We've got a chance to supply a pocket voice tutor for children to one of the big electronics makers, who'll sell it under their own name. A child holds a talk key, asks a question, and the answer comes back over Wi-Fi, shown on a small colour screen and read aloud. They want 50,000 a year. It's a mid-priced gift and they reopen the price with us every year, so cost matters a lot, assembly time included.

It has to go in a child's pocket: no more than 55 by 95 mm, 20 mm thick, and under 60 g. They've fixed a 2.0 inch portrait screen, and the front may show only the screen, the talk key and at most a tiny hole for listening. We also need an on/off key, USB-C charging, a place for a wrist strap with 1.2 mm cord, and three hours of use per charge. It should hear a child from 0.3 to 1 m away, and be heard when it's lying on its back on a table. Indoor use only, no water.

Small children must manage both keys, so 3 N at most to work either. They'll also lean on them: allow 30 N on the talk key and 20 N on the on/off key, with no damage. A 50 N thumb in the middle of the screen mustn't reach the display panel. It will fall off tables, so think about that too. And nobody gets at the battery without a tool.

# The design

Positions are from the middle of the front face: x right, y up, z toward the user.

## What a child's hands do to it

1. **Four load cases set the structure.** They are 30 N on the talk key, 20 N on the on/off key, a 50 N thumb on the screen, and a fall. Switches, display and cell are the weak items, so each load needs a plastic path round them. The keys must still work at 3 N.

## Screen, circuit and cell in one pocket

2. **The cell lies behind the display.** Below the display and turned sideways, it would take 48 + 30 + 7.3 + 3.2 = 88.5 mm with the USB socket and two walls. That fits the 95 mm limit, but it makes the device longer and saves at most the 1.8 mm depth of the radio's shield, because the talk key and the board lie in front of the cell there. Stacked, the depth is 6.15 mm from the face to the back of the board, 8.25 mm for parts and cell, and a 1.6 mm wall: 16 mm. The body is 48 × 84 mm.

3. **A 600 mAh lithium polymer cell, 30 × 42 × 5 mm.** At an estimated 200 mA, 600 / 200 gives 3 h. It has 1.15 mm to swell into inside a foam frame on the radio's shield. The frame also keeps the shield's edges off the pouch.

4. **The speaker faces back, behind the talk key.** The front must stay plain. Turned to face a flank, the 25 × 15 × 4 mm box would need 15 mm of depth, and there is 8.25 mm. It plays through 24 holes of 1 mm, 19 mm² in all. Four ribs 0.8 mm high leave 24 mm² open at their ends when the device lies on its back, and a foot at the top levels it.

5. **The microphone faces forward at the top.** It hears through a slot in the lens, a 1.5 mm port, a mesh and a silicone gasket. Speaker and microphone are at opposite ends with the board between them, which helps against echo.

## Where the case divides

6. **The seam lies 3.3 mm behind the face.** A seam at the widest line, 7.2 mm back, would cut through the on/off key's opening and the USB opening, and put the seam's play into the key's travel. With the seam forward, every opening in the edges is whole and in the rear shell, which needs three slides. The front shell is a shallow cap that needs none. A lip 1.2 mm deep, with 0.1 mm clearance, locates the halves.

7. **Four screws from the back close it.** Hooks would save screws, but could be prised open over the cell. Each 1.4 × 5 mm screw passes 1.1 mm of shell and the 1 mm board, and bites 2.9 mm into a front boss. Two more of the same screw hold the board.

8. **The board carries squeezes past the display and cell.** A rib frame round the display bears on the board. Eight bearers, four posts and the screw pillars carry the board from the rear shell.

## A lens that keeps off the panel

9. **Acrylic, 1.5 mm thick, with 1.35 mm of air behind it.** Over the 31.6 × 45.1 mm window in the shell, 50 N bends it 0.163 × 50 × 31.6² / (3000 × 1.5³) = 0.8 mm. A 1 mm lens would be 3.4 times as flexible, for only 0.5 mm more air. Black print on its back hides the tape and the display's lower end.

   The ledge that carries the lens stops short at that end. Reaching 5.3 mm in from the frame, with a fifth of the load on its 31.6 mm edge, 0.32 N/mm, it would bend 4 × 0.32 × 5.3³ / (2300 × 1³) = 0.08 mm, and use up over half of the play before the panel. So it reaches 2 mm, over the driver's step, which lies 0.9 mm deeper than the panel's face. A 0.2 mm tape behind the display leaves 0.15 mm of play along the other edges.

## Keys that are light, then solid

10. **The talk key floats on two curved arms.** They centre it and stop rattle. Each is 0.95 × 1.1 mm with about 13.7 mm free. Taken as a beam built in at both ends, 12EI/L³ = 1.1 N/mm. Over 0.44 mm, the pair adds 1.0 N to the switch's 1.6 N: 2.6 N.

11. **A rubber stem and two posts protect its switch.** A rigid stem would put all 30 N through the switch. The rubber is about 18 N/mm, so it gives 0.45 mm at 8 N before the posts land on the board. The arms then carry nearly 2 N and the posts about 20 N. Leaned on at its long edge, beside a post, the cap levers at most 30 × 9.5 / 5.15 = 55 N onto that post: 55 / 1.54 = 36 MPa, near ABS's limit of about 45 MPa. But a tilted post lands on its rim, which that sum leaves out: the stress there has to be worked out, and the posts thickened if it is too high. If the cap is pressed at one end and pivots on the far end of its flange, the nearer post drops 0.62 mm as the switch closes, within its 0.8 mm gap.

12. **Four posts back the board there.** A centred press puts at most 10 N on one. At its tip, 10 / 1.9 mm² = 5 MPa; even 55 N on one alone would be 29 MPa.

13. **The on/off key carries its own spring.** It sits on the left flank and presses a 2.2 N side switch through a bar behind a slit. The bar gives 0.3 mm at about 9 N, then the key's ears land on the board's edge. The board is pinned to the same shell 9 mm away. Without the screws' grip on the board, the upper pin would take 15.4 N of the 20 N: 15.4 / 1.13 = 14 MPa in shear, but 15.4 × 0.5 / 0.17 = 45 MPa in bending at its root, which is about ABS's limit. So the screws' grip has to carry part of this load.

## Shapes that suit 50,000 a year

14. **Shells and keys are moulded in ABS, the lens in acrylic.** Ribs and walls have draft. The on/off key is moulded on its side, so its slit needs no slide. The shield is stamped from 0.3 mm steel and tinned, which asks for open corners and carrier gates. Tapes, foams, meshes and films are flat shapes for steel-rule dies. The silicone gasket is pressed in a mould.

**Bought:** display with flex, three switches, microphone, speaker, cell, antenna, connectors and screws.

## Leads that never join the halves

15. **Board, cell, speaker and antenna all sit in the rear shell.** With the board in the front shell, their leads would have to span the open case. Here they turn through notches in the board to plugs on its front, in plain reach. The display's flex passes through a slot to a latching socket on the back. The antenna lies at the top end, beyond the cell.

**Assembly**
- Front: tape and lens; mesh and gasket; talk key, heat-staked on the shell's two studs.
- Board: soldered parts, then the flex latched while the display is loose, then the display stuck down on two locating pegs.
- Rear: side key, tilted 3° past its nibs; speaker, antenna and cell.
- Hook the board's USB socket into its opening at 12°, swing the board onto its pins, and drive two screws.
- Plug in antenna and speaker, and the cell last.
- Lower the rear half onto the front, drive four screws and add the label.

**Service:** four screws open the case and all three lead plugs are on top. A pinhole beside the USB port reaches the reset switch.

## Check against the brief

- Size: met, 48.4 × 84 × 17.4 mm over keys and ribs, against 55 × 95 × 20 mm.
- Mass under 60 g: met by estimate, 52 g.
- 2.0 inch screen and plain front: met. The lit area of 30.6 × 40.8 mm is 51 mm corner to corner, and only the talk key and a 2.6 × 0.8 mm listening slot join it.
- USB-C: met; the socket ends 0.4 mm inside the case.
- Three hours: to be tested; it rests on the 200 mA estimate, with no reserve. To gain one, the current must come down or the cell grow.
- 3 N to work: talk key 2.6 N by estimate; on/off key 2.2 N plus friction. Both to be tested.
- 30 N on the talk key: met by calculation for a centred press. A press at the cap's edge, which bends the arms further and loads a post's rim, isn't shown and is to be tested; so is the rubber's stiffness.
- 20 N on the on/off key: not shown, and to be tested, as the board's pin relies on the screws' grip; so is the bar's stiffness. Before release, the grip left once the ABS has crept must be calculated, or the pin made thicker.
- 50 N thumb: likely, but not yet shown, and still to be tested. The lens bends 0.8 mm of its 1.35 mm. If a third of the load rests on one long edge of 45.1 mm, 0.37 N/mm, the 1 mm ledge bends 4 × 0.37 × 2³ / (2300 × 1³) = 0.005 mm. That leaves 0.14 mm of the play for the give of frame and board, which isn't in the sum: it needs a sum of its own, and is what the test must show. A point load of about 84 N would push the lens itself onto the panel.
- Hearing from 0.3 to 1 m, loudness on a table, and Wi-Fi range: to be tested.
- Strap: 1.2 mm cord passes, with over 1.5 mm at the tightest place; its pull is to be tested.
- Battery behind a tool: met, by the four case screws.
- Falls: to be tested.
- Price: not costed, nor is the assembly time; both are needed before we quote.

One more weak spot stays open. Sound leaves by the back, where a palm can muffle it: loudness in the hand is to be tested too, and the grille must move if it fails. The case has no seal, which indoor use allows.

design.py (build123d, millimetres) builds the pieces and their assembly, and ends with product, the parts list, where each made piece names the folder of its shop programs. Its other words: bodies: what moves as one, the first standing still; joins: how the copies of a body hold; joints: a tree, each at 0 in the pose drawn; stops: copies that meet at the end of a range; followers: pushed along until they touch; cables: drawn only; order: each copy with the way it comes from, and how far; show: about six seconds of the product at work; stands: false if it is held, hung or bolted down; bends: pressed aside as the other moves; in_place: wound, tied or threaded where it sits; yearly: how many are made in a year; spec: the ratings, loads, sizes and flows of such a product; turn: leaves its place by turning. Part 1 of 2:

FILE: design.py
"""Handheld AI education companion: a pocket voice tutor with a 2.0 inch screen, a talk key and a power key.

Sizes are in the device's frame: origin in the middle of the front face, x right, y up, z toward the user.
UPRIGHT stands it on its bottom end.
"""
from functools import cache
from math import copysign, cos, hypot, radians, sin, sqrt, tan

from build123d import *


# ---- Case. Its sections are (r, z), with r counted outward from the centres of the corners.
WIDTH, HEIGHT, CORNER = 48, 84, 9.8
DEPTH, WALL, RIB, DRAFT = 16, 1.6, 1, 1
HALF_X, HALF_Y = WIDTH / 2 - CORNER, HEIGHT / 2 - CORNER
LEAN = tan(radians(DRAFT))
FLAT_R = CORNER - 5.2  # where the front's shoulder begins
SEAM_Z, WAIST_Z, BACK_RADIUS = -3.3, -7.2, 5  # depths of the seam and of the widest line, and the back's round edge
SEAM_R = sqrt(CORNER**2 - (SEAM_Z - WAIST_Z) ** 2)
REVEAL, LAND = 0.12, 0.3  # the step at the seam, and the square edge of the front shell
RIM_R, LIP_GAP, LIP_T, LIP_HEIGHT = 8.1, 0.1, 1.1, 1.2  # the rear shell's mouth and the lip that enters it
LIP_R = RIM_R - LIP_GAP
FLOOR_Z = WALL - DEPTH
LEAD_IN = 0.3
ROOT, SINK = 0.4, 0.2  # the fillet at the foot of ribs and bosses, and how far they reach into the wall

# ---- Screws. Four shut the case, so that only a tool bares the cell: each passes a pillar of the rear shell and the board,
# and bites in a boss of the front shell
SCREW_D, SCREW_L, SCREW_HEAD, SCREW_HOLE, PILOT_D, BOSS_D = 1.4, 5, (2.7, 1.16), 1.8, 1.1, 3.2
CASE_SCREWS = [(x, y) for y in (33.9, -33.9) for x in (-14.5, 14.5)]
WELL_D, WELL_FLOOR, TIP_ROOM = 3.1, 1.1, 0.7  # the well that each head sinks into, and the room beyond its tip
BOARD_SCREWS = [(-9, 35.5), (9.2, -36.8)]  # these hold the board in the rear shell

# ---- Lens and screen
LENS_W, LENS_H, LENS_CORNER, LENS_Y = 35.6, 52.6, 3.7, 9.4
LENS_GAP = 0.15  # room for one moulding in the recess of another
LIT_W, LIT_H = 30.6, 40.8
WINDOW_MARGIN = 0.5  # the lens's print leaves this much clear all round the lit area, and shows the panel's black edge there
WINDOW_DROP = 3.3  # behind the print, the shell's window runs on down by this, so that no ledge bends onto the panel's lower end
MIC_Y, MIC_SLOT, MIC_PORT = 34.7, (2.6, 0.8), 1.5
LENS_T, TAPE_T, FILM_T, LEDGE_T = 1.5, 0.2, 0.1, 1
DISPLAY_W, DISPLAY_H, DISPLAY_T, DISPLAY_Y = 35, 48, 2.1, 7.5
DISPLAY_STEP, DISPLAY_GAP, DISPLAY_PLAY = (3.2, 0.9), 0.3, 0.15  # the glass's driver ledge; room beside the display, and before it
DISPLAY_PEG, PEG_D, PEG_HOLE = (16.3, 22.5), 1, 1.1  # two pegs on a diagonal of its back locate it on the board
DISPLAY_CUSHION, CUSHION_WEB = (30, 46, 0.2), 4
POCKET_GAP, RIDGE_HEIGHT = 0.15, 1.6  # play in pockets; the rib round the microphone's gasket
WINDOW = (LIT_W + 2 * WINDOW_MARGIN, LIT_H + 2 * WINDOW_MARGIN + WINDOW_DROP, WINDOW_MARGIN)
WINDOW_Y = LENS_Y - WINDOW_DROP / 2
RECESS_Z = -LENS_T - TAPE_T
LEDGE_Z = RECESS_Z - LEDGE_T
DISPLAY_Z = LEDGE_Z - DISPLAY_PLAY
DISPLAY_END = DISPLAY_Y - DISPLAY_H / 2
DISPLAY_POCKET = (DISPLAY_W + 2 * DISPLAY_GAP, DISPLAY_H + 2 * DISPLAY_GAP)
DISPLAY_PEGS = [(-s * DISPLAY_PEG[0], DISPLAY_Y + s * DISPLAY_PEG[1]) for s in (1, -1)]

# ---- Board
BOARD_W, BOARD_H, BOARD_T, BOARD_CORNER = 41, 76, 1, 6
TONGUE_W, TONGUE_Y = 24, -40.1  # the tongue carries the USB socket and the reset switch
NOTCH_W, NOTCH_Y, COAX_NOTCH = 14.8, 37.3, (4, 34)  # clears the lanyard pocket; deeper at one end for the antenna's lead: (width, y)
LEAD_NOTCH, LEAD_NOTCH_Y = (5.3, 3.8), -27.5  # in each long edge, for the leads of cell and speaker
BOARD_FRONT = DISPLAY_Z - DISPLAY_T - DISPLAY_CUSHION[2]
BOARD_BACK = BOARD_FRONT - BOARD_T
BEARERS, BEARER_T = (28, 10, -1, -11), 1.1  # the y of the ribs on each side of the cell that carry the board, and lead a squeeze past cell and display
PINS, PIN_D, PIN_BOSS_D = [(-18.8, y) for y in (BEARERS[0], BEARERS[-1])], 1.2, 1.8
PIN_HOLE, PIN_SLOT = 1.3, 2  # the upper pin locates the board beside the side key; the lower one only clocks it, in a slot
FLEX_WAYS, FLEX_PITCH, FLEX_T, FLEX_BEND, FLEX_SLOT = 12, 0.5, 0.15, 0.8, (9, 1.5)
FLEX_W, FLEX_END = (FLEX_WAYS + 1) * FLEX_PITCH, (4, 0.3)  # its stiffened end is as thick as an FH12 socket asks
FLEX_Y = DISPLAY_END - 1.3
FLEX_LOOP = (3.2, 2.6, 1.4)  # the service loop behind the board: its height, the length of its crown, and the run of its slope

# ---- Talk key
TALK_Y, TALK_OPENING, KEY_GAP = -27.4, (18.1, 9.1), 0.2
TALK_RIM, TALK_EDGE, DISH_WIDTH = 0.65, 0.35, 1.2
TALK_PROUD, DISH_DEPTH, KEY_WALL, FLANGE_W, FLANGE_T = 0.6, 0.55, 1.1, 0.8, 1.1
TALK_PAD, PAD_RING, FREE_PLAY = (3, 1.5), (0.9, 0.5), 0.1  # the rubber stem, a spring of about 18 N/mm, and the ring that centres it
STOP_D, STOP_X = 1.4, 3.9  # two stop posts stand close beside the switch, so that a tilted cap switches before they land
TALK_RESERVE = 0.45  # with the switch home the rubber gives this much, at 8 N, until the posts land on the board
ARM_R, ARM_W, ARM_SWEEP, EYE_D, EYE_HOLE, EYE_R = 6.9, 0.95, 125, 3.5, 1.35, 8
STUD_D, STAKE_D, STAKE_H = 1.2, 2.2, 0.55
TALK_SWITCH, TALK_PLUNGER, TALK_SWITCH_H, TALK_STROKE = (5.1, 5.1, 1.1), 2, 2.5, 0.25  # TS-1187A
TALK_HALF = (TALK_OPENING[0] - TALK_OPENING[1]) / 2
TALK_R = TALK_OPENING[1] / 2 - KEY_GAP
TALK_TRAVEL = FREE_PLAY + TALK_STROKE
TALK_CEILING = TALK_PROUD - DISH_DEPTH - KEY_WALL
FLANGE_Z = -WALL - FLANGE_T
EYE = (TALK_HALF + EYE_R * sin(radians(ARM_SWEEP)), EYE_R * cos(radians(ARM_SWEEP)))
STUDS = [(s * EYE[0], TALK_Y + s * EYE[1]) for s in (-1, 1)]

# ---- Side key
SIDE_Y, SIDE_LENGTH, SIDE_PROUD, SIDE_EDGE = 19, 6.9, 0.4, 0.35
SIDE_WIDTH, EAR_LENGTH, EAR_T = 4, 9.3, 1.1
SHOCK_SLIT, BAR_T, BAR_W, BAR_LEAD = (13.2, 1.3), 1.1, 2.55, (0.6, 0.45)  # the bar behind the slit is a spring of about 30 N/mm
BAR_CROWN = (6, 0.2)  # it is thicker toward its middle, so that it bends evenly: length and rise
SIDE_RESERVE = 0.3  # with the switch home the bar gives this much, at 9 N, until the ears land on the board's edge
RAIL_PITCH, RAIL_GAP, NIB = 9.2, 0.1, (1, 0.4)  # the loop slides on two rails, and has dropped behind a nib on each
SIDE_SWITCH, SIDE_PLUNGER, SIDE_STROKE = (3.5, 2.9, 1.4), (1.7, 0.65, 1), 0.2  # EVQ-P7C
SIDE_PEG = (1.8, 0.6, 0.7)  # its two pegs in the board: pitch, diameter and hole
SIDE_TRAVEL = FREE_PLAY + SIDE_STROKE
SIDE_Z = BOARD_BACK - SIDE_SWITCH[2] / 2
SIDE_FACE = -WIDTH / 2 - SIDE_PROUD
SIDE_SEAT = -BOARD_W / 2 - SIDE_RESERVE - SIDE_TRAVEL - EAR_T
LOOP_DEPTH = EAR_T + SHOCK_SLIT[1] + BAR_T
SIDE_SWITCH_X = SIDE_SEAT + LOOP_DEPTH + FREE_PLAY + SIDE_PLUNGER[1] + SIDE_SWITCH[1] / 2

# ---- Openings in the ends; the top pair is a lanyard passage, and the pinhole beside the USB socket leads to the reset switch
LANYARD_D, LANYARD_PITCH = 2.2, 4.1
LANYARD_LENGTH, LANYARD_POCKET = 3.6, (8, 38.6)  # the pocket's width, and the y of its back wall
RESET_X, RESET_D = -8.5, 1.2
RESET_Y = -37.8
USB_MOUTH, USB_DEPTH, USB_TONGUE = (8.34, 2.56), 6.2, (6.69, 0.7, 4.45)  # USB Type-C receptacle, IEC 62680-1-3
USB_SHELL, USB_LENGTH, USB_OPENING, USB_SETBACK = (8.94, 3.16), 7.3, (9.4, 3.6), 0.4
USB_LEGS, USB_LEG_X, USB_PEG = [(3.13, 1.7), (-1.05, 1.2)], 4.32, (2.89, 2.6, 0.65)  # (y, slot length); (x, y, hole)
USB_Y = -HEIGHT / 2 + USB_SETBACK + USB_LENGTH / 2
USB_Z = BOARD_BACK - USB_SHELL[1] / 2
SIDE_SWITCHES_AT = [(SIDE_SWITCH_X, SIDE_Y, 90), (RESET_X, RESET_Y, 0)]  # power and reset; places on the board are (x, y, turn)

# ---- Sound
MIC, MIC_SEAT, MIC_BEAD, MIC_BEAD_LEFT = (4, 3, 1), (5, 4), 0.3, 0.05  # the gasket's beads, free and as they sit: 27% of its height is squeezed
MIC_GASKET_Z = BOARD_FRONT + MIC[2] + MIC_BEAD_LEFT
MIC_GASKET_T = LEDGE_Z - FILM_T - MIC_BEAD_LEFT - MIC_GASKET_Z
SPEAKER, SPEAKER_Y, SPEAKER_CORNER, SPEAKER_WINDOW = (25, 15, 4), -25, 2, (18, 8)
SPEAKER_SEAL, SEAL_T, SQUEEZE = (22, 12), 0.5, 0.3  # the gasket sits squeezed by this share
SPEAKER_PAD, SPEAKER_PAD_X = (7, 10, 5), 8.7  # two pads press the speaker on its gasket
GRILLE_D, GRILLE_PITCH, GRILLE_COLUMNS, GRILLE_ROWS = 1, 2.1, 10, 4  # every third column is a rib in place of holes
GRILLE_RIB = (14, 1.3, 0.8)  # the ribs keep a table or a finger off the holes: 24 mm2 stay open between them, for 19 mm2 of holes
FOOT_D, FOOT_Y = 3, 31  # a foot as high as the ribs, so that the device lies level
SPEAKER_Z = FLOOR_Z + FILM_T + SEAL_T * (1 - SQUEEZE)
POST_W, POST_X = 2.2, (6, 8)  # posts back the board round the talk key: a pair below the speaker, and a pair above it

# ---- Cell, radio and leads
CELL, CELL_HEAD = (30, 42, 5), (26, 4)  # a 503040 pouch with its protection board
CELL_GAP, BAY_HEIGHT = 0.5, 2.5  # the bay takes the largest such pack, 30.5 x 42.5 x 5.3
CELL_Y = SPEAKER_Y + SPEAKER[1] / 2 + POCKET_GAP + RIB + CELL_GAP + CELL[1] / 2  # one rib parts cell and speaker
CELL_TAPE = (24, 28)
CELL_Z = FLOOR_Z + TAPE_T
SHIELD, SHIELD_Y, SHIELD_T, SHIELD_BEND = (26, 22, 1.8), 11, 0.3, 0.3
CELL_CUSHION = (*SHIELD[:2], 1)  # covers the can's edges
SHIELD_VENT, SHIELD_VENTS, SHIELD_GATE, SHIELD_NOTCH, SHIELD_NOTCH_X = 1.5, (16, 12), 3, (4, 0.4), 6
ANTENNA, ANTENNA_AT, ANTENNA_FEED, COAX_D, COAX_BEND = (15, 6, 0.15), (2.5, 32), (-5, -2), 0.81, 2.5
LABEL, LABEL_Y = (28, 18), 5
WIRE_D, WIRE_PITCH, WIRE_Z, WIRE_TURN_Y = 0.7, 1.2, -11, -25  # the leads turn forward here, through their notches in the board
CELL_EXIT, SPEAKER_EXIT = (CELL_HEAD[0] / 2, CELL_Y - (CELL[1] - CELL_HEAD[1]) / 2), (-SPEAKER[0] / 2, SPEAKER_Y + 5)
FLEX_SOCKET, FLEX_SOCKET_AT = (9.1, 5.6, 2), (0, -28, 180)  # Hirose FH12-12S

# The sockets of all three leads are on the board's front, where they lie open until the front shell goes on.
WIRE_SOCKET, PLUG, PLUG_GRIP = (1.8, 4.3, 1.4), (0.6, 3.6, 1.1), 0.05  # JST ACH; the widths are added to the poles' pitches
CELL_SOCKET_AT, SPEAKER_SOCKET_AT = [(s * 17.2, -21.3, 0) for s in (1, -1)]
COAX_SOCKET_AT, COAX_SOCKET_D, COAX_PLUG_H, FERRULE = (10.4, 35.4, 0), 2, 2, (3, 1.2, 1.1)  # Hirose U.FL

UPRIGHT = Pos(0, 0, HEIGHT / 2) * Rot(90, 0, 0)
ON_BASE = (Align.CENTER, Align.CENTER, Align.MIN)


# ---------------------------------------------------------------- shared shapes
def section(points):
    """A closed face through (u, v) points; (u, v, radius) is reached by an arc, clockwise if the radius is positive."""
    with BuildSketch() as sketch:
        with BuildLine():
            for a, b in zip(points, points[1:] + points[:1]):
                if len(b) == 3:
                    RadiusArc(a[:2], b[:2], b[2])
                else:
                    Line(a[:2], b)
        make_face()
    return sketch.sketch


def swept(points, half_x=HALF_X, half_y=HALF_Y):
    """The solid that an (r, z) section fills as it runs round a rectangle, or round a line if half_y is 0."""
    heights = [p[1] for p in points if p[0] == 0]
    with BuildPart() as body:
        with BuildSketch(Plane((half_x, half_y, 0), x_dir=(1, 0, 0), z_dir=(0, -1, 0))) as side:
            add(section(points))
        revolve(axis=Axis((half_x, half_y, 0), (0, 0, 1)), revolution_arc=90)
        with BuildSketch(Plane((0, half_y, 0), x_dir=(0, 1, 0), z_dir=(1, 0, 0))):
            add(section(points))
        extrude(amount=half_x)
        if half_y:
            extrude(side.sketch, amount=half_y, dir=(0, -1, 0))
            with Locations((0, 0, min(heights))):
                Box(half_x, half_y, max(heights) - min(heights), align=Align.MIN)
        mirror(about=Plane.YZ)
        mirror(about=Plane.XZ)
    return body.part


def level(z):
    return Plane.XY.offset(z)


def wall_r(z):
    """The inside of the rear shell's wall at that depth."""
    return RIM_R - (SEAM_Z - z) * LEAN


def pad(width, height, thickness, corner, window=None):
    """A flat piece cut from sheet; window is (width, height, corner)."""
    with BuildPart() as part:
        with BuildSketch():
            RectangleRounded(width, height, corner)
            if window:
                RectangleRounded(*window, mode=Mode.SUBTRACT)
        extrude(amount=thickness)
    return part.part


def mound(size, corner, height):
    """A drafted block that stands on z = 0, with a fillet round its foot."""
    top = corner - height * LEAN * 0.6
    return swept([(0, height), (top, height), (corner, ROOT), (corner + ROOT, 0, -ROOT), (corner + ROOT, -SINK), (0, -SINK)], size[0] / 2 - corner, size[1] / 2 - corner)


def hollow(size, corner, height):
    """A drafted pocket with its floor on z = 0."""
    top = corner + height * LEAN * 0.6
    return swept([(0, height), (top, height), (corner, ROOT), (corner - ROOT, 0, ROOT), (0, 0)], size[0] / 2 - corner, size[1] / 2 - corner)


def boss(diameter, height):
    """A drafted pillar that hangs from z = 0, with a fillet round its root."""
    root_r = diameter / 2 + height * LEAN
    with BuildPart() as part:
        with BuildSketch(Plane.XZ):
            add(section([(0, -height), (diameter / 2, -height), (root_r, -ROOT), (root_r + ROOT, 0, ROOT), (root_r + ROOT, SINK), (0, SINK)]))
        revolve(axis=Axis.Z)
    return part.part


def pillar(x, y, diameter):
    """A boss from the rear shell's floor up to the board."""
    return Pos(x, y, FLOOR_Z) * Rot(180, 0, 0) * boss(diameter, BOARD_BACK - FLOOR_Z)


def pin():
    """Stands on z = 0, and ends just inside the board."""
    with BuildPart() as part:
        Cone(PIN_D / 2, PIN_D / 2 - BOARD_T * LEAN / 2, 0.95 * BOARD_T, align=ON_BASE)
        chamfer(part.edges().group_by(Axis.Z)[-1], LEAD_IN)
    return part.part


def pilot(depth):
    """The hole for a thread-forming screw, with its lead-in; it runs from z = 0 toward +z."""
    with BuildPart() as part:
        Cone(PILOT_D / 2, PILOT_D / 2 - depth * LEAN / 2, depth, align=ON_BASE)
        Cone(PILOT_D / 2 + LEAD_IN, PILOT_D / 2 - LEAD_IN, 2 * LEAD_IN, align=ON_BASE)
    return part.part


def grown(size, margin):
    return size[0] + 2 * margin, size[1] + 2 * margin


# ---------------------------------------------------------------- front shell
SHOULDER_W, SHOULDER_H = SEAM_R - REVEAL - FLAT_R, -SEAM_Z - LAND
SHOULDER_RADIUS = (SHOULDER_W**2 + SHOULDER_H**2) / (2 * SHOULDER_H)


def front_skin():
    lip_end = SEAM_Z - LIP_HEIGHT
    return swept([(0, 0), (FLAT_R, 0), (FLAT_R + SHOULDER_W, -SHOULDER_H, SHOULDER_RADIUS), (FLAT_R + SHOULDER_W + LAND * LEAN, SEAM_Z),
                  (LIP_R, SEAM_Z), (LIP_R - (LIP_HEIGHT - LEAD_IN) * LEAN, lip_end + LEAD_IN), (LIP_R - LEAD_IN, lip_end), (0, lip_end)])


def front_room():
    radius, r = SHOULDER_RADIUS - WALL, LIP_R - LIP_T
    z = sqrt(radius**2 - (r - FLAT_R) ** 2) - SHOULDER_RADIUS
    return swept([(0, -WALL), (FLAT_R, -WALL), (r, z, radius), (r + 2 * WALL * LEAN, z - 2 * WALL), (0, z - 2 * WALL)])


@cache
def front_moulding():
    """The front shell without the ends of the two studs for the talk key."""
    with BuildPart() as shell:
        add(front_skin())
        add(front_room(), mode=Mode.SUBTRACT)

        # Ledge under the lens
        with BuildSketch(level(LEDGE_Z)) as ledge:
            with Locations((0, LENS_Y)):
                Rectangle(LENS_W + 2 * WALL, LENS_H + 2 * WALL)
            lower, upper = ledge.vertices().group_by(Axis.Y)
            fillet(upper, LENS_CORNER + WALL)
            fillet(lower, LENS_CORNER / 2)
        extrude(amount=SINK - WALL - LEDGE_Z, taper=-DRAFT)

        # The frame round the display bears on the board; a lower rib holds the microphone's gasket
        for size, y, root, tip in ((DISPLAY_POCKET, DISPLAY_Y, LEDGE_Z, BOARD_FRONT), (MIC_SEAT, MIC_Y, ROOT - WALL - SINK, LEDGE_Z - RIDGE_HEIGHT)):
            add(Pos(0, y, root) * Rot(180, 0, 0) * mound(grown(size, RIB), RIB + LEAD_IN, root - tip))

        # Bosses for the case's screws; the upper ones stand on the ledge, and the lens's tape covers the ends of their holes
        for x, y in CASE_SCREWS:
            root = LEDGE_Z if y > 0 else -WALL
            add(Pos(x, y, root) * boss(BOSS_D, root - BOARD_FRONT))
        add([Pos(x, y, BOARD_FRONT) * pilot(SCREW_L - WELL_FLOOR - BOARD_T + TIP_ROOM) for x, y in CASE_SCREWS], mode=Mode.SUBTRACT)

        # Pockets for gasket and display, the latter's lead-in, and the way out for the flex
        with BuildSketch(level(LEDGE_Z)):
            with Locations((0, DISPLAY_Y)):
                RectangleRounded(*DISPLAY_POCKET, LEAD_IN)
            with Locations((0, MIC_Y)):
                RectangleRounded(*MIC_SEAT, LEAD_IN)
        extrude(amount=BOARD_FRONT - LEDGE_Z, taper=-DRAFT, mode=Mode.SUBTRACT)
        with BuildSketch(level(BOARD_FRONT + LEAD_IN)):
            with Locations((0, DISPLAY_Y)):
                RectangleRounded(*DISPLAY_POCKET, LEAD_IN)
        extrude(amount=-LEAD_IN, taper=-45, mode=Mode.SUBTRACT)
        with Locations((0, DISPLAY_END, LEDGE_Z)):
            Box(FLEX_SLOT[0], 4 * RIB, WALL + RIB, align=(Align.CENTER, Align.CENTER, Align.MAX), mode=Mode.SUBTRACT)

        # Lens recess, screen window and microphone port
        with BuildSketch(level(RECESS_Z)):
            with Locations((0, LENS_Y)):
                RectangleRounded(LENS_W + 2 * LENS_GAP, LENS_H + 2 * LENS_GAP, LENS_CORNER + LENS_GAP)
        extrude(amount=SINK - RECESS_Z, taper=-DRAFT, mode=Mode.SUBTRACT)
        with BuildSketch(level(RECESS_Z)):
            with Locations((0, WINDOW_Y)):
                RectangleRounded(*WINDOW)
            with Locations((0, MIC_Y)):
                Circle(MIC_PORT / 2)
        extrude(amount=-WALL, taper=-DRAFT, mode=Mode.SUBTRACT)

        # Opening of the talk key, and the studs for its arms
        with BuildSketch():
            with Locations((0, TALK_Y)):
                SlotOverall(*TALK_OPENING)
        extrude(amount=-WALL - SINK, taper=-DRAFT, mode=Mode.SUBTRACT)
        with Locations(*[(x, y, FLANGE_Z) for x, y in STUDS]):
            Cylinder(STUD_D / 2, FLANGE_T + SINK, align=ON_BASE)
    return shell.part


def make_front_shell(staked=True):
    """As moulded, the studs stand out plain; staked, the same plastic forms a head over each eye."""
    with BuildPart() as shell:
        add(front_moulding())
        with BuildSketch(level(FLANGE_Z)):
            with Locations(*STUDS):
                Circle((STAKE_D if staked else STUD_D) / 2)
        extrude(amount=-STAKE_H * (1 if staked else (STAKE_D / STUD_D) ** 2))
    return shell.part


# ---------------------------------------------------------------- rear shell
BACK_Z = BACK_RADIUS - DEPTH  # the centre of the back's round edge
BACK_R = sqrt((CORNER - BACK_RADIUS) ** 2 - (WAIST_Z - BACK_Z) ** 2)


def blend(radius):
    """Where the flank of that radius runs into the back's round edge."""
    share = radius / (CORNER - BACK_RADIUS)
    return BACK_R * share, WAIST_Z + (BACK_Z - WAIST_Z) * share


def rear_skin():
    return swept([(0, SEAM_Z), (SEAM_R, SEAM_Z), (*blend(CORNER), CORNER), (BACK_R, -DEPTH, BACK_RADIUS), (0, -DEPTH)])


def rear_room():
    flank, knee = CORNER - WALL, WAIST_Z - 1.8
    return swept([(0, 0), (RIM_R + LEAD_IN / 2, 0), (RIM_R + LEAD_IN / 2, SEAM_Z), (wall_r(SEAM_Z - LEAD_IN), SEAM_Z - LEAD_IN),
                  (sqrt(flank**2 - (WAIST_Z - knee) ** 2), knee), (*blend(flank), flank), (BACK_R, FLOOR_Z, BACK_RADIUS - WALL), (0, FLOOR_Z)])


def port(plane, size, depth):
    """A round or round-ended opening through the flank, drafted for its slide; the plane lies on the widest line and faces out."""
    length, width = grown(size, -depth * LEAN / 2)
    with BuildPart() as part:
        with BuildSketch(plane.offset(-depth)):
            if length > width:
                SlotOverall(length, width)
            else:
                Circle(width / 2)
        extrude(amount=depth + WALL, taper=-DRAFT / 2)
    return part.part


def ports():
    """Openings for the side key, the USB plug, the reset pin and the lanyard, by the way that their slides draw."""
    depth = CORNER - LIP_R + RIB / 2
    side = Plane((-WIDTH / 2, SIDE_Y, SIDE_Z), x_dir=(0, 1, 0), z_dir=(-1, 0, 0))
    usb, reset = [Plane((x, -HEIGHT / 2, z), x_dir=(1, 0, 0), z_dir=(0, -1, 0)) for x, z in ((0, USB_Z), (RESET_X, SIDE_Z))]
    top = [Plane((s * LANYARD_PITCH / 2, HEIGHT / 2, WAIST_Z), x_dir=(0, 0, 1), z_dir=(0, 1, 0)) for s in (-1, 1)]
    return {"-X": [port(side, (SIDE_LENGTH + 2 * KEY_GAP, SIDE_WIDTH + 2 * KEY_GAP), depth)],
            "-Y": [port(usb, USB_OPENING, depth), port(reset, (RESET_D, RESET_D), depth)],
            "+Y": [port(plane, (LANYARD_LENGTH, LANYARD_D), depth) for plane in top]}


def rear_ribs():
    """All that stands on the rear shell's floor."""
    root, bay_x = FLOOR_Z - SINK, CELL[0] / 2 + CELL_GAP + RIB / 2 + CORNER / 2
    with BuildPart() as part:
        # Cell bay and speaker pocket
        bays = [(Pos(0, CELL_Y, FLOOR_Z), grown(CELL, CELL_GAP), 1), (Pos(0, SPEAKER_Y, FLOOR_Z), grown(SPEAKER, POCKET_GAP), SPEAKER_CORNER)]
        add([place * mound(grown(size, RIB), corner + RIB, BAY_HEIGHT) for place, size, corner in bays])
        add([place * hollow(size, corner, 2 * BAY_HEIGHT) for place, size, corner in bays], mode=Mode.SUBTRACT)

        # Posts round the talk key, and bearers from the cell's bay to the side walls
        with BuildSketch(level(root)):
            for side, x in zip((-1, 1), POST_X):
                with Locations(*[(s * x, SPEAKER_Y + side * (SPEAKER[1] / 2 + POCKET_GAP + RIB / 2)) for s in (-1, 1)]):
                    Rectangle(POST_W, BEARER_T)
            with Locations(*[(s * bay_x, y) for s in (-1, 1) for y in BEARERS]):
                Rectangle(CORNER, BEARER_T)
        extrude(amount=BOARD_BACK - root, taper=0.6 * DRAFT)

        # Pillars for the screws, and the board's pins on their seats
        add([pillar(x, y, WELL_D + 2 * RIB) for x, y in CASE_SCREWS])
        add([pillar(x, y, BOSS_D) for x, y in BOARD_SCREWS])
        add([pillar(x, y, PIN_BOSS_D) for x, y in PINS])
        add([Pos(x, y, BOARD_BACK) * pin() for x, y in PINS])

        # Rails under the side key's loop; each nib is square toward the loop, and ramped for its way in
        rails, rail_z = [SIDE_Y + s * RAIL_PITCH / 2 for s in (-1, 1)], SIDE_Z - SIDE_WIDTH / 2 - RAIL_GAP
        with BuildSketch(level(root)):
            with Locations(*[(-bay_x, y) for y in rails]):
                Rectangle(CORNER, BEARER_T)
        extrude(amount=rail_z - root, taper=0.6 * DRAFT)
        nib_x = SIDE_SEAT + LOOP_DEPTH + SIDE_TRAVEL + SIDE_RESERVE
        for y in rails:
            with BuildSketch(Plane((nib_x, y, rail_z), x_dir=(1, 0, 0), z_dir=(0, -1, 0))):
                Polygon((0, 0), (NIB[0] + 2 * NIB[1], 0), (NIB[0], NIB[1]), (0, NIB[1]), align=None)
            extrude(amount=0.9 * RIB / 2, both=True)

        # Pocket that leads the lanyard from one hole to the other
        (width, back), top = LANYARD_POCKET, SEAM_Z - LIP_HEIGHT - 2 * LIP_GAP
        with BuildSketch(level(top)):
            with Locations((0, back - RIB)):
                RectangleRounded(width + 2 * RIB, CORNER, 2 * RIB, align=(Align.CENTER, Align.MIN))
        extrude(amount=root - top, taper=-0.6 * DRAFT)
        with BuildSketch(level(top)):
            with Locations((0, back)):
                RectangleRounded(width, CORNER, RIB, align=(Align.CENTER, Align.MIN))
        extrude(amount=root - top, taper=0.6 * DRAFT, mode=Mode.SUBTRACT)
        add(rear_skin(), mode=Mode.INTERSECT)
    return part.part


def grille_columns(ribs):
    """The x of the grille's ribs, or of its columns of holes."""
    return [(k - (GRILLE_COLUMNS - 1) / 2) * GRILLE_PITCH for k in range(GRILLE_COLUMNS) if (k % 3 == 0) == ribs]


def stand_off(outline):
    """A rounded rib or foot that hangs from z = 0."""
    with BuildPart() as part:
        extrude(outline, amount=-GRILLE_RIB[2], taper=DRAFT)
        fillet(part.edges().group_by(Axis.Z)[0], ROOT)
    return part.part


@cache
def make_rear_shell():
    foot, rib = stand_off(Circle(FOOT_D / 2)), stand_off(SlotOverall(*GRILLE_RIB[:2], rotation=90))
    with BuildPart() as room:
        add(rear_room())
        add(rear_ribs(), mode=Mode.SUBTRACT)
    with BuildPart() as shell:
        add(rear_skin())
        add(room.part, mode=Mode.SUBTRACT)
        add([opening for group in ports().values() for opening in group], mode=Mode.SUBTRACT)

        # Wells and clearance holes for the case's screws, and pilot holes for the board's
        with BuildSketch(level(BOARD_BACK - WELL_FLOOR)):
            with Locations(*CASE_SCREWS):
                Circle(WELL_D / 2)
        extrude(amount=-DEPTH, taper=-DRAFT, mode=Mode.SUBTRACT)
        with Locations(*[(x, y, BOARD_BACK) for x, y in CASE_SCREWS]):
            Hole(SCREW_HOLE / 2, WELL_FLOOR)
        add([Pos(x, y, BOARD_BACK) * Rot(180, 0, 0) * pilot(BOARD_BACK - FLOOR_Z - ROOT) for x, y in BOARD_SCREWS], mode=Mode.SUBTRACT)

        # The foot, and the speaker's grille between its ribs
        add(Pos(0, FOOT_Y, -DEPTH) * foot)
        add([Pos(x, SPEAKER_Y, -DEPTH) * rib for x in grille_columns(ribs=True)])
        with Locations(*[(x, SPEAKER_Y, -DEPTH) for x in grille_columns(ribs=False)]), GridLocations(0, GRILLE_PITCH, 1, GRILLE_ROWS):
            Cone(GRILLE_D / 2, GRILLE_D / 2 + 2 * WALL * LEAN, 2 * WALL, align=ON_BASE, mode=Mode.SUBTRACT)
    return shell.part


# ---------------------------------------------------------------- keys
def make_talk_key():
    """A dished cap with a raised rim; its flange, stop posts and two spring arms lie behind the wall."""
    rim_r, floor, ceiling = TALK_R - TALK_RIM, TALK_PROUD - DISH_DEPTH, TALK_CEILING
    top_r, flange_r, room_r = TALK_R - (WALL + TALK_PROUD) * LEAN / 2, TALK_R + FLANGE_W, TALK_R - KEY_WALL
    dish_radius = (DISH_WIDTH**2 + DISH_DEPTH**2) / (2 * DISH_DEPTH)
    with BuildPart() as key:
        add(swept([(0, floor), (rim_r - DISH_WIDTH, floor), (rim_r, TALK_PROUD, -dish_radius), (top_r - TALK_EDGE, TALK_PROUD),
                   (top_r, TALK_PROUD - TALK_EDGE, TALK_EDGE), (TALK_R, -WALL), (flange_r, -WALL), (flange_r + FLANGE_T * LEAN, FLANGE_Z),
                   (room_r + WALL * LEAN, FLANGE_Z), (room_r, ceiling - LEAD_IN), (room_r - LEAD_IN, ceiling, -LEAD_IN), (0, ceiling)], TALK_HALF, 0))

        # The ring for the rubber stem, and a stop post on each side of it
        with BuildSketch(level(ceiling)):
            Circle(TALK_PAD[0] / 2 + POCKET_GAP / 2 + PAD_RING[0])
            Circle(TALK_PAD[0] / 2 + POCKET_GAP / 2, mode=Mode.SUBTRACT)
        extrude(amount=-PAD_RING[1])
        with Locations(*[(s * STOP_X, 0, ceiling) for s in (-1, 1)]):
            add(boss(STOP_D, ceiling - BOARD_FRONT - TALK_TRAVEL - TALK_RESERVE))

        # Each arm leaves the flange and curves round the cap's end to its eye
        with BuildSketch(level(FLANGE_Z)):
            SlotArc(Edge.make_circle(ARM_R, Plane.XY.shift_origin((TALK_HALF, 0)), 90 - ARM_SWEEP, 90), ARM_W)
            with Locations((TALK_HALF, TALK_R)):
                Rectangle(WALL, ARM_R + ARM_W / 2 - TALK_R, align=(Align.MAX, Align.MIN))
            with Locations(EYE):
                Circle(EYE_D / 2)
                Circle(EYE_HOLE / 2, mode=Mode.SUBTRACT)
        arm = extrude(amount=FLANGE_T)
        add(arm.rotate(Axis.Z, 180))
    return key.part


def make_talk_pad():
    """The talk key's stem: rubber of 60 Shore A, which limits the force on the switch."""
    with BuildPart() as stem:
        Cylinder(TALK_PAD[0] / 2, TALK_PAD[1], align=ON_BASE)
    return stem.part


def make_side_key():
    """Origin in the middle of its face, +x into the case."""
    seat = SIDE_SEAT - SIDE_FACE
    bar_x, half, rise = seat + LOOP_DEPTH - BAR_T, BAR_CROWN[0] / 2, BAR_CROWN[1]
    with BuildPart() as key:
        with BuildSketch(Plane.YZ):
            SlotOverall(SIDE_LENGTH, SIDE_WIDTH)
        extrude(amount=seat)
        fillet(key.edges().group_by(Axis.X)[0], SIDE_EDGE)

        # The ears keep it in the wall
        with BuildSketch(Plane.YZ.offset(seat)):
            RectangleRounded(EAR_LENGTH, SIDE_WIDTH, FLANGE_W)
        extrude(amount=EAR_T)

        # A loop round the shock slit reaches in behind the board; its inner bar presses the switch
        with BuildSketch(level(-SIDE_WIDTH / 2)):
            with Locations((seat + LOOP_DEPTH / 2, 0)):
                RectangleRounded(LOOP_DEPTH, SHOCK_SLIT[0] + 2 * BAR_T, BAR_T)
            with Locations((seat + EAR_T + SHOCK_SLIT[1] / 2, 0)):
                SlotOverall(*SHOCK_SLIT, rotation=90, mode=Mode.SUBTRACT)
            add(section([(bar_x, -half), (bar_x, half, (half**2 + rise**2) / (2 * rise))]))
        extrude(amount=BAR_W)

        # Lead-ins: as the board comes down, its edge and the plunger push the key out from its nibs
        for x, z, (run, drop) in ((seat + LOOP_DEPTH, BAR_W - SIDE_WIDTH / 2, BAR_LEAD), (seat + EAR_T, SIDE_WIDTH / 2, (LEAD_IN, LEAD_IN))):
            with BuildSketch(Plane.XZ):
                Polygon((x, z), (x - run, z), (x, z - drop), align=None)
            extrude(amount=SHOCK_SLIT[0], both=True, mode=Mode.SUBTRACT)
    return key.part


# ---------------------------------------------------------------- lens, tapes, foams and films
def make_lens():
    """Its back is printed black, but for the lit area and a margin round it; the print is left off."""
    with BuildPart() as lens:
        with BuildSketch():
            RectangleRounded(LENS_W, LENS_H, LENS_CORNER)
        extrude(amount=LENS_T, taper=DRAFT)
        with BuildSketch():
            with Locations((0, MIC_Y - LENS_Y)):
                SlotOverall(*MIC_SLOT)
        extrude(amount=LENS_T, taper=-DRAFT, mode=Mode.SUBTRACT)
    return lens.part


def make_lens_tape():
    """Bonds the lens behind its black print; a notch clears the microphone's slot."""
    with BuildPart() as tape:
        with BuildSketch():
            RectangleRounded(LENS_W, LENS_H, LENS_CORNER)
            with Locations((0, WINDOW_Y - LENS_Y)):
                RectangleRounded(*WINDOW, mode=Mode.SUBTRACT)
            with Locations((0, MIC_Y - LENS_Y - MIC_SLOT[1] / 2)):
                RectangleRounded(MIC_SLOT[0], LENS_CORNER, MIC_SLOT[1] / 2, align=(Align.CENTER, Align.MIN), mode=Mode.SUBTRACT)
        extrude(amount=TAPE_T)
    return tape.part


def make_display_cushion():  # sticks the display to the board
    return pad(*DISPLAY_CUSHION, 1, (*grown(DISPLAY_CUSHION, -CUSHION_WEB), 1))


def make_microphone_mesh():
    return pad(MIC_SEAT[0] - 2 * POCKET_GAP, MIC_SEAT[1] - 2 * POCKET_GAP, FILM_T, 0.5)


def make_microphone_gasket():
    """A sealing bead runs round the sound channel on each face."""
    with BuildPart() as gasket:
        with BuildSketch():
            RectangleRounded(MIC_SEAT[0] - 2 * POCKET_GAP, MIC_SEAT[1] - 2 * POCKET_GAP, 0.5)
        extrude(amount=MIC_GASKET_T)
        with BuildSketch(Plane.XZ):
            with Locations((MIC_PORT / 2 + 0.4, MIC_GASKET_T)):
                Trapezoid(0.6, MIC_BEAD, 60, align=(Align.CENTER, Align.MIN))
        bead = revolve(axis=Axis.Z)
        mirror(bead, about=level(MIC_GASKET_T / 2))
        Hole(MIC_PORT / 2)
    return gasket.part


def make_speaker_mesh():
    return pad(*SPEAKER_SEAL, FILM_T, SPEAKER_CORNER)


def make_speaker_gasket():
    return pad(*SPEAKER_SEAL, SEAL_T, SPEAKER_CORNER, (*SPEAKER_WINDOW, SPEAKER_CORNER))


def make_speaker_pad():  # bears on the board and keeps the speaker on its gasket
    return pad(*SPEAKER_PAD, 0.5)


def make_cell_tape():
    return pad(*CELL_TAPE, TAPE_T, 2)


def make_cell_cushion():  # a bumper on the shield; within its frame the cell is free to swell by 1.15
    return pad(*CELL_CUSHION, 1, (*grown(CELL_CUSHION, -CUSHION_WEB), 1))


def make_insulator():  # keeps the cell's pouch off the board's parts
    return pad(CELL[0] - 1, CELL[1] - CELL_HEAD[1] - 1, FILM_T, 2)


def make_rating_label():
    return pad(*LABEL, FILM_T, 2)


# ---------------------------------------------------------------- board and shield
def board_outline():
    """Seen from the back."""
    with BuildSketch() as outline:
        RectangleRounded(BOARD_W, BOARD_H, BOARD_CORNER)
        Rectangle(TONGUE_W, -TONGUE_Y, align=(Align.CENTER, Align.MAX))
        with Locations((0, NOTCH_Y)):
            Rectangle(NOTCH_W, BOARD_CORNER, align=(Align.CENTER, Align.MIN), mode=Mode.SUBTRACT)
        with Locations((-NOTCH_W / 2, COAX_NOTCH[1])):
            Rectangle(COAX_NOTCH[0], BOARD_CORNER, align=Align.MIN, mode=Mode.SUBTRACT)
        with Locations(*[(s * BOARD_W / 2, LEAD_NOTCH_Y) for s in (-1, 1)]):
            Rectangle(2 * LEAD_NOTCH[0], LEAD_NOTCH[1], mode=Mode.SUBTRACT)
        rounded = outline.edges().filter_by(GeomType.CIRCLE).vertices()
        fillet([v for v in outline.vertices() if v not in rounded and abs(v.Y - BOARD_H / 2) > 0.01], 0.6)
        with Locations((0, FLEX_Y)):
            SlotOverall(*FLEX_SLOT, mode=Mode.SUBTRACT)
    return outline.sketch


def make_main_board():
    with BuildPart() as board:
        with BuildSketch():
            add(board_outline())
            for spots, diameter in ((CASE_SCREWS + BOARD_SCREWS, SCREW_HOLE), (PINS[:1], PIN_HOLE), (DISPLAY_PEGS, PEG_HOLE)):
                with Locations(*[(-x, y) for x, y in spots]):
                    Circle(diameter / 2, mode=Mode.SUBTRACT)
            with Locations(*[(-x, y) for x, y in PINS[1:]]):
                SlotOverall(PIN_SLOT, PIN_HOLE, rotation=90, mode=Mode.SUBTRACT)
            with Locations(*[Location((-x, y), turn) for x, y, turn in SIDE_SWITCHES_AT]), GridLocations(0, SIDE_PEG[0], 1, 2):
                Circle(SIDE_PEG[2] / 2, mode=Mode.SUBTRACT)
            for y, length in USB_LEGS:
                with Locations((-USB_LEG_X, USB_Y + y), (USB_LEG_X, USB_Y + y)):
                    SlotOverall(length, 0.6, rotation=90, mode=Mode.SUBTRACT)
            with Locations(*[(s * USB_PEG[0], USB_Y + USB_PEG[1]) for s in (-1, 1)]):
                Circle(USB_PEG[2] / 2, mode=Mode.SUBTRACT)
        extrude(amount=BOARD_T)
    return board.part


def make_shield():
    """A can with four folded walls; the notches in them let tracks pass."""
    width, length, height = SHIELD
    outer = SHIELD_T + SHIELD_BEND
    with BuildPart() as can:
        for plane, across, along in ((Plane.XZ, width, length), (Plane.YZ, length, width)):
            with BuildSketch(plane):
                with Locations((0, height)):
                    RectangleRounded(across, 2 * height, outer, align=(Align.CENTER, Align.MAX))
                with Locations((0, height - SHIELD_T)):
                    RectangleRounded(across - 2 * SHIELD_T, 2 * height, SHIELD_BEND, align=(Align.CENTER, Align.MAX), mode=Mode.SUBTRACT)
                Rectangle(across, height, align=(Align.CENTER, Align.MIN), mode=Mode.INTERSECT)
            extrude(amount=along / 2 - outer, both=True)
        with GridLocations(width, 0, 2, 1):
            Box(2 * outer, SHIELD_GATE, height, align=ON_BASE, mode=Mode.SUBTRACT)
        with GridLocations(2 * SHIELD_NOTCH_X, length, 2, 2):
            Box(SHIELD_NOTCH[0], 2 * outer, SHIELD_NOTCH[1], align=ON_BASE, mode=Mode.SUBTRACT)
        with GridLocations(*SHIELD_VENTS, 2, 2):
            Cylinder(SHIELD_VENT / 2, height, align=ON_BASE, mode=Mode.SUBTRACT)
    return can.part


# ---------------------------------------------------------------- bought parts; those on the board stand on z = 0 and open toward -y
def make_display():
    """Origin in the middle of its front; the driver chip lies on the glass's ledge."""
    with BuildPart() as module:
        with BuildSketch():
            RectangleRounded(DISPLAY_W, DISPLAY_H, LEAD_IN)
        extrude(amount=-DISPLAY_T)
        with Locations((0, -DISPLAY_H / 2, 0)):
            Box(DISPLAY_W - 2, *DISPLAY_STEP, align=(Align.CENTER, Align.MIN, Align.MAX), mode=Mode.SUBTRACT)
        with Locations((0, -DISPLAY_H / 2 + DISPLAY_STEP[0] - 1, -DISPLAY_STEP[1])):
            Box(15, 0.8, 0.3, align=ON_BASE)
        with BuildSketch(level(-DISPLAY_T)):
            with Locations(*[(x, y - DISPLAY_Y) for x, y in DISPLAY_PEGS]):
                Circle(PEG_D / 2)
        extrude(amount=-DISPLAY_CUSHION[2] - 0.9 * BOARD_T)
        chamfer(module.edges().group_by(Axis.Z)[0], LEAD_IN)
    return module.part


def make_display_flex():
    """From the display's ledge through the board's slot, and over a service loop into its socket."""
    start_z, end_y, end_z = DISPLAY_Z - DISPLAY_STEP[1] + FLEX_T / 2, FLEX_SOCKET_AT[1] + 0.8, BOARD_BACK - FLEX_SOCKET[2] / 2
    loop_z, crown_y = BOARD_BACK - FLEX_LOOP[0], FLEX_Y - FLEX_LOOP[1]
    with BuildPart() as flex:
        with BuildSketch(Plane.YZ):
            with BuildLine() as run:
                FilletPolyline((DISPLAY_END + 1.2, start_z), (FLEX_Y, start_z), (FLEX_Y, loop_z), (crown_y, loop_z),
                               (crown_y - FLEX_LOOP[2], end_z), (end_y, end_z), radius=FLEX_BEND)
            trace(run.line, FLEX_T)
        extrude(amount=FLEX_W / 2, both=True)
        with Locations((0, end_y, end_z)):
            Box(FLEX_W, *FLEX_END, align=(Align.CENTER, Align.MIN, Align.CENTER))
    return flex.part


def make_flex_socket():
    with BuildPart() as socket:
        with Locations((0, 1.2, 0)):
            Box(*FLEX_SOCKET, align=(Align.CENTER, Align.MAX, Align.MIN))
        chamfer(socket.edges().filter_by(Axis.X).group_by(Axis.Z)[-1], 0.4)
        with Locations((0, -0.8, FLEX_SOCKET[2] / 2)):
            Box(FLEX_W + 0.1, FLEX_SOCKET[1], FLEX_END[1], align=(Align.CENTER, Align.MAX, Align.CENTER), mode=Mode.SUBTRACT)
        with Locations((0, 1.7, 0)):
            with GridLocations(FLEX_PITCH, 0, FLEX_WAYS, 1):
                Box(0.2, 1, 0.2, align=ON_BASE)
    return socket.part


def make_usb_socket():
    mouth = Plane((0, -USB_LENGTH / 2, USB_SHELL[1] / 2), x_dir=(1, 0, 0), z_dir=(0, 1, 0))
    with BuildPart() as socket:
        with BuildSketch(mouth):
            SlotOverall(*USB_SHELL)
        extrude(amount=USB_LENGTH)
        for y, length in USB_LEGS:
            with Locations((-USB_LEG_X, y, -0.8 * BOARD_T), (USB_LEG_X, y, -0.8 * BOARD_T)):
                Box(0.25, length - 0.6, 0.8 * BOARD_T + USB_SHELL[1] / 2, align=ON_BASE)
        with BuildSketch(mouth):
            SlotOverall(*USB_MOUTH)
        extrude(amount=USB_DEPTH, mode=Mode.SUBTRACT)
        with BuildSketch(mouth.offset(USB_DEPTH)):
            Rectangle(*USB_TONGUE[:2])
        extrude(amount=-USB_TONGUE[2])
    return socket.part


def plug_outline(poles, grip=0):
    """The plug seen from above; the key on one side lets it in one way only."""
    width = PLUG[0] + poles * WIRE_PITCH + grip
    with BuildSketch() as outline:
        with Locations((0, -WIRE_SOCKET[1] / 2)):
            Rectangle(width - 0.4, PLUG[1], align=(Align.CENTER, Align.MIN))
        with Locations((0.2, 0)):
            Rectangle(width, 1)
    return outline.sketch


def make_wire_socket(poles):
    with BuildPart() as socket:
        Box(WIRE_SOCKET[0] + poles * WIRE_PITCH, *WIRE_SOCKET[1:], align=ON_BASE)
        with BuildSketch(level(WIRE_SOCKET[2])):
            add(plug_outline(poles))
        extrude(amount=-PLUG[2], mode=Mode.SUBTRACT)
    return socket.part


def make_wire_plug(poles):
    with BuildPart() as plug:
        with BuildSketch(level(WIRE_SOCKET[2])):
            add(plug_outline(poles, PLUG_GRIP))
        extrude(amount=-PLUG[2])
    return plug.part


def make_antenna_socket():
    with BuildPart() as socket:
        Box(2.6, 2.6, 0.35, align=ON_BASE)
        Cylinder(COAX_SOCKET_D / 2, 1.25, align=ON_BASE)
    return socket.part


def make_antenna_plug():
    """The lead leaves by the ferrule, toward -x."""
    with BuildPart() as plug:
        with Locations((0, 0, 0.45)):
            Cylinder(COAX_SOCKET_D / 2 + 0.3, COAX_PLUG_H - 0.45, align=ON_BASE)
        with Locations((0, 0, COAX_PLUG_H)):
            Box(*FERRULE, align=(Align.MAX, Align.CENTER, Align.MAX))
        Cylinder((COAX_SOCKET_D - PLUG_GRIP) / 2, 1.25, align=ON_BASE, mode=Mode.SUBTRACT)
    return plug.part


def make_antenna():
    """A flexible circuit; the lead is soldered to the pad near one end."""
    with BuildPart() as antenna:
        add(pad(*ANTENNA, 1))
        with Locations((*ANTENNA_FEED, ANTENNA[2])):
            Box(3, 1.6, 1.2, align=ON_BASE)
        fillet(antenna.edges().group_by(Axis.Z)[-1], 0.5)
    return antenna.part


def make_talk_switch():
    with BuildPart() as switch:
        Box(*TALK_SWITCH, align=ON_BASE)
        chamfer(switch.edges().filter_by(Axis.Z), 0.6)
        with GridLocations(5.4, 3.7, 2, 2):
            Box(1.1, 0.5, 0.2, align=ON_BASE)
        with Locations((0, 0, TALK_SWITCH[2])):
            Hole(TALK_PLUNGER / 2 + 0.03, 0.6 + TALK_STROKE)
    return switch.part


def make_talk_plunger():
    with BuildPart() as plunger:
        with BuildSketch(level(TALK_SWITCH_H)):
            Circle(TALK_PLUNGER / 2)
        extrude(amount=TALK_SWITCH[2] - 0.6 - TALK_SWITCH_H)
    return plunger.part


def make_side_switch():
    with BuildPart() as switch:
        Box(*SIDE_SWITCH, align=ON_BASE)
        with GridLocations(4, 1.44, 2, 2):
            Box(0.7, 0.6, 0.15, align=ON_BASE)
        with BuildSketch():
            with GridLocations(0, SIDE_PEG[0], 1, 2):
                Circle(SIDE_PEG[1] / 2)
        extrude(amount=-0.5)
        with Locations((0, -SIDE_SWITCH[1] / 2, SIDE_SWITCH[2] / 2)):
            Box(SIDE_PLUNGER[0] + 0.06, 1 + SIDE_STROKE, SIDE_PLUNGER[2] + 0.06, align=(Align.CENTER, Align.MIN, Align.CENTER), mode=Mode.SUBTRACT)
    return switch.part


def make_side_plunger():
    with BuildPart() as plunger:
        with Locations((0, 1 - SIDE_SWITCH[1] / 2, SIDE_SWITCH[2] / 2)):
            Box(SIDE_PLUNGER[0], SIDE_PLUNGER[1] + 1, SIDE_PLUNGER[2], align=(Align.CENTER, Align.MAX, Align.CENTER))
    return plunger.part

def make_microphone():
    with BuildPart() as microphone:
        Box(*MIC, align=ON_BASE)
        fillet(microphone.edges().filter_by(Axis.Z), 0.2)
        with Locations((0, 0, MIC[2])):
            Hole(0.35, 0.4)
    return microphone.part


def make_speaker():
    """A closed box; its oval diaphragm looks toward -z."""
    with BuildPart() as box:
        add(pad(*SPEAKER, SPEAKER_CORNER))
        chamfer(box.edges().group_by(Axis.Z)[-1], LEAD_IN)
        with BuildSketch():
            SlotOverall(*SPEAKER_WINDOW)
        extrude(amount=0.8, mode=Mode.SUBTRACT)
        with BuildSketch(level(0.8)):
            SlotOverall(SPEAKER_WINDOW[0] - 2.5, SPEAKER_WINDOW[1] - 2.5)
        extrude(amount=-0.4, taper=50)
    return box.part


def make_cell():
    """A pouch; its protection board is taped into the thinner head."""
    with BuildPart() as cell:
        with Locations((0, CELL_HEAD[1] / 2, 0)):
            Box(CELL[0], CELL[1] - CELL_HEAD[1], CELL[2], align=ON_BASE)
        fillet(cell.edges(), 1)
        with Locations((0, -CELL[1] / 2, 0.3)):
            Box(CELL_HEAD[0], CELL_HEAD[1] + 1.5, CELL[2] - 1, align=(Align.CENTER, Align.MIN, Align.MIN))
    return cell.part


def make_screw():
    head_d, head_h = SCREW_HEAD
    with BuildPart() as screw:
        with BuildSketch(Plane.XZ):
            Polygon((0, -SCREW_L), (0.15, -SCREW_L), (SCREW_D / 2, 0.8 * SCREW_D - SCREW_L), (SCREW_D / 2, 0), (head_d / 2, 0),
                    (head_d / 2, head_h - 0.5), (head_d / 2 - 0.4, head_h), (0, head_h), align=None)
        revolve(axis=Axis.Z)
        with BuildSketch(level(head_h)):
            Rectangle(1.5, 0.35)
            Rectangle(0.35, 1.5)
        extrude(amount=-0.7, mode=Mode.SUBTRACT)
    return screw.part


# ---------------------------------------------------------------- places
def at(x, y, z):
    return UPRIGHT * Pos(x, y, z)


def on_back(x, y, turn=0):
    """On the board's component side."""
    return at(x, y, BOARD_BACK) * Rot(0, 180, 0) * Rot(0, 0, turn)


def on_front(x, y, turn=0):
    """On the board's side toward the screen."""
    return at(x, y, BOARD_FRONT) * Rot(0, 0, turn)


def point(x, y, z):
    return [x, -z, y + HEIGHT / 2]


def way(x, y, z):
    return [x, -z, y]


if __name__ == "__main__":
    screw, speaker_pad, side_switch, side_plunger = make_screw(), make_speaker_pad(), make_side_switch(), make_side_plunger()
    assembly = Compound(children=[
        UPRIGHT * make_front_shell(),  # Front shell-1
        UPRIGHT * make_rear_shell(),  # Rear shell-1
        at(0, TALK_Y, 0) * make_talk_key(),  # Talk key-1
        at(0, TALK_Y, TALK_CEILING - TALK_PAD[1]) * make_talk_pad(),  # Talk pad-1
        at(SIDE_FACE, SIDE_Y, SIDE_Z) * make_side_key(),  # Side key-1
        at(0, LENS_Y, -LENS_T) * make_lens(),  # Lens-1
        at(0, LENS_Y, RECESS_Z) * make_lens_tape(),  # Lens tape-1
        at(0, DISPLAY_Y, DISPLAY_Z) * make_display(),  # Display-1
        UPRIGHT * make_display_flex(),  # Display flex-1
        on_front(0, DISPLAY_Y) * make_display_cushion(),  # Display cushion-1
        at(0, MIC_Y, LEDGE_Z - FILM_T) * make_microphone_mesh(),  # Microphone mesh-1
        at(0, MIC_Y, MIC_GASKET_Z) * make_microphone_gasket(),  # Microphone gasket-1
        at(0, 0, BOARD_FRONT) * Rot(0, 180, 0) * make_main_board(),  # Main board-1
        on_front(0, MIC_Y) * make_microphone(),  # Microphone-1
        on_front(0, TALK_Y) * make_talk_switch(),  # Talk switch-1
        on_front(0, TALK_Y) * make_talk_plunger(),  # Talk switch plunger-1
        *[on_back(*place) * side_switch for place in SIDE_SWITCHES_AT],  # Side switch
        *[on_back(*place) * side_plunger for place in SIDE_SWITCHES_AT],  # Side switch plunger
        on_back(0, USB_Y) * make_usb_socket(),  # USB socket-1
        on_back(*FLEX_SOCKET_AT) * make_flex_socket(),  # Flex socket-1
        on_front(*CELL_SOCKET_AT) * make_wire_socket(3),  # Cell socket-1
        on_front(*CELL_SOCKET_AT) * make_wire_plug(3),  # Cell plug-1
        on_front(*SPEAKER_SOCKET_AT) * make_wire_socket(2),  # Speaker socket-1
        on_front(*SPEAKER_SOCKET_AT) * make_wire_plug(2),  # Speaker plug-1
        on_front(*COAX_SOCKET_AT) * make_antenna_socket(),  # Antenna socket-1
        on_front(*COAX_SOCKET_AT) * make_antenna_plug(),  # Antenna plug-1
        on_back(0, SHIELD_Y) * make_shield(),  # Shield-1
        *[on_back(x, y) * Pos(0, 0, WELL_FLOOR) * screw for x, y in CASE_SCREWS] + [on_front(x, y) * screw for x, y in BOARD_SCREWS],  # Screw
        at(0, CELL_Y + CELL_HEAD[1] / 2, CELL_Z + CELL[2]) * make_insulator(),  # Insulator-1
        at(0, CELL_Y, CELL_Z) * make_cell(),  # Cell-1
        at(0, CELL_Y + CELL_HEAD[1] / 2, FLOOR_Z) * make_cell_tape(),  # Cell tape-1
        on_back(0, SHIELD_Y) * Pos(0, 0, SHIELD[2]) * make_cell_cushion(),  # Cell cushion-1
        at(0, SPEAKER_Y, FLOOR_Z) * make_speaker_mesh(),  # Speaker mesh-1
        at(0, SPEAKER_Y, FLOOR_Z + FILM_T) * make_speaker_gasket(),  # Speaker gasket-1
        at(0, SPEAKER_Y, SPEAKER_Z) * make_speaker(),  # Speaker-1
        *[at(s * SPEAKER_PAD_X, SPEAKER_Y, (SPEAKER_Z + SPEAKER[2] + BOARD_BACK - SPEAKER_PAD[2]) / 2) * speaker_pad for s in (-1, 1)],  # Speaker pad
        at(*ANTENNA_AT, FLOOR_Z) * make_antenna(),  # Antenna-1
        at(0, LABEL_Y, -DEPTH - FILM_T) * make_rating_label(),  # Rating label-1
    ])


# ---------------------------------------------------------------- leads and order of assembly
PLUG_Z = BOARD_FRONT + WIRE_SOCKET[2] - PLUG[2] / 2
SWING = 12  # the board's USB socket is hooked into its opening at this angle, and the board swung down on its pins
KEY_TILT = 3  # the side key passes its nibs at this angle
FRONT, BACK = way(0, 0, 1), way(0, 0, -1)


def lead(d, finish, stations):
    return {"d": d, "finish": finish, "through": [["case", point(*p), way(*v)] for p, v in stations]}


def wire(k, finish, start, socket):
    """Sideways out of its unit, down along the wall, and round half a turn through the board's notch into the plug; k counts pitches outward."""
    side, shift, turn = copysign(1, socket[0]), k * WIRE_PITCH, (PLUG_Z - WIRE_Z) / 2
    x, down, up = socket[0] + side * shift, (0, -1, 0), (0, 1, 0)
    return lead(WIRE_D, finish, [((start[0], start[1] + shift, WIRE_Z), (side, 0, 0)), ((x, start[1] - abs(socket[0] - start[0]), WIRE_Z), down),
                                 ((x, WIRE_TURN_Y, WIRE_Z), down), ((x, WIRE_TURN_Y - turn, WIRE_Z + turn), (0, 0, 1)),
                                 ((x, WIRE_TURN_Y, PLUG_Z), up), ((x, socket[1] - WIRE_SOCKET[1] / 2, PLUG_Z), up)])


def cell_lead(k, finish):
    return wire(k, finish, CELL_EXIT, CELL_SOCKET_AT)


def speaker_lead(k, finish):
    return wire(k, finish, SPEAKER_EXIT, SPEAKER_SOCKET_AT)


def antenna_lead():
    """From the plug through the board's notch, along behind the board, and back round half a turn to the antenna's pad."""
    x, y, z = COAX_SOCKET_AT[0] - FERRULE[0], COAX_SOCKET_AT[1], BOARD_FRONT + COAX_PLUG_H - FERRULE[2] / 2
    feed = (ANTENNA_AT[0] + ANTENNA_FEED[0] - 1.5, ANTENNA_AT[1] + ANTENNA_FEED[1], FLOOR_Z + ANTENNA[2] + 0.6)
    run_z, left = z - 2 * COAX_BEND, (-1, 0, 0)
    across = (0, feed[1] - y, feed[2] - run_z)
    return lead(COAX_D, "grey plastic", [((x, y, z), left), ((x - COAX_BEND, y, z - COAX_BEND), (0, 0, -1)), ((x - 2 * COAX_BEND, y, run_z), left), ((feed[0], y, run_z), left),
                                         ((feed[0] - hypot(*across) / 2, (y + feed[1]) / 2, (run_z + feed[2]) / 2), across), (feed, (1, 0, 0))])


def screws(first, spots):
    return [f"Screw-{first + k}" for k in range(len(spots))]


def put(copies, side, travel=15):
    return {"put": [copies] if isinstance(copies, str) else copies, "from": side, "travel": travel}


def made(folder, material, finish, **more):
    return {"folder": folder, "material": material, "finish": finish, **more}


def bought(name, finish, material, grams, **more):
    return {"bought": name, "finish": finish, "material": material, "grams": grams, **more}


DISPLAY_NAME = "2.0 inch IPS display module 240x320 with LED backlight 3 V 60 mA, locating pegs and 12-way flex"
TALK_SWITCH_NAME = "tactile switch TS-1187A 5.1x5.1x2.5, 1.6 N, 12 V 50 mA, spring return"
SIDE_SWITCH_NAME = "side-push tactile switch EVQ-P7C 3.5x2.9, 2.2 N, 12 V 50 mA, spring return"

product = {
    "name": "Handheld AI education companion",
    "yearly": 50000,
    "pieces": {
        "Front shell": made("front_shell", "ABS", "#eeeeee plastic", set=True),
        "Rear shell": made("rear_shell", "ABS", "#eeeeee plastic"),
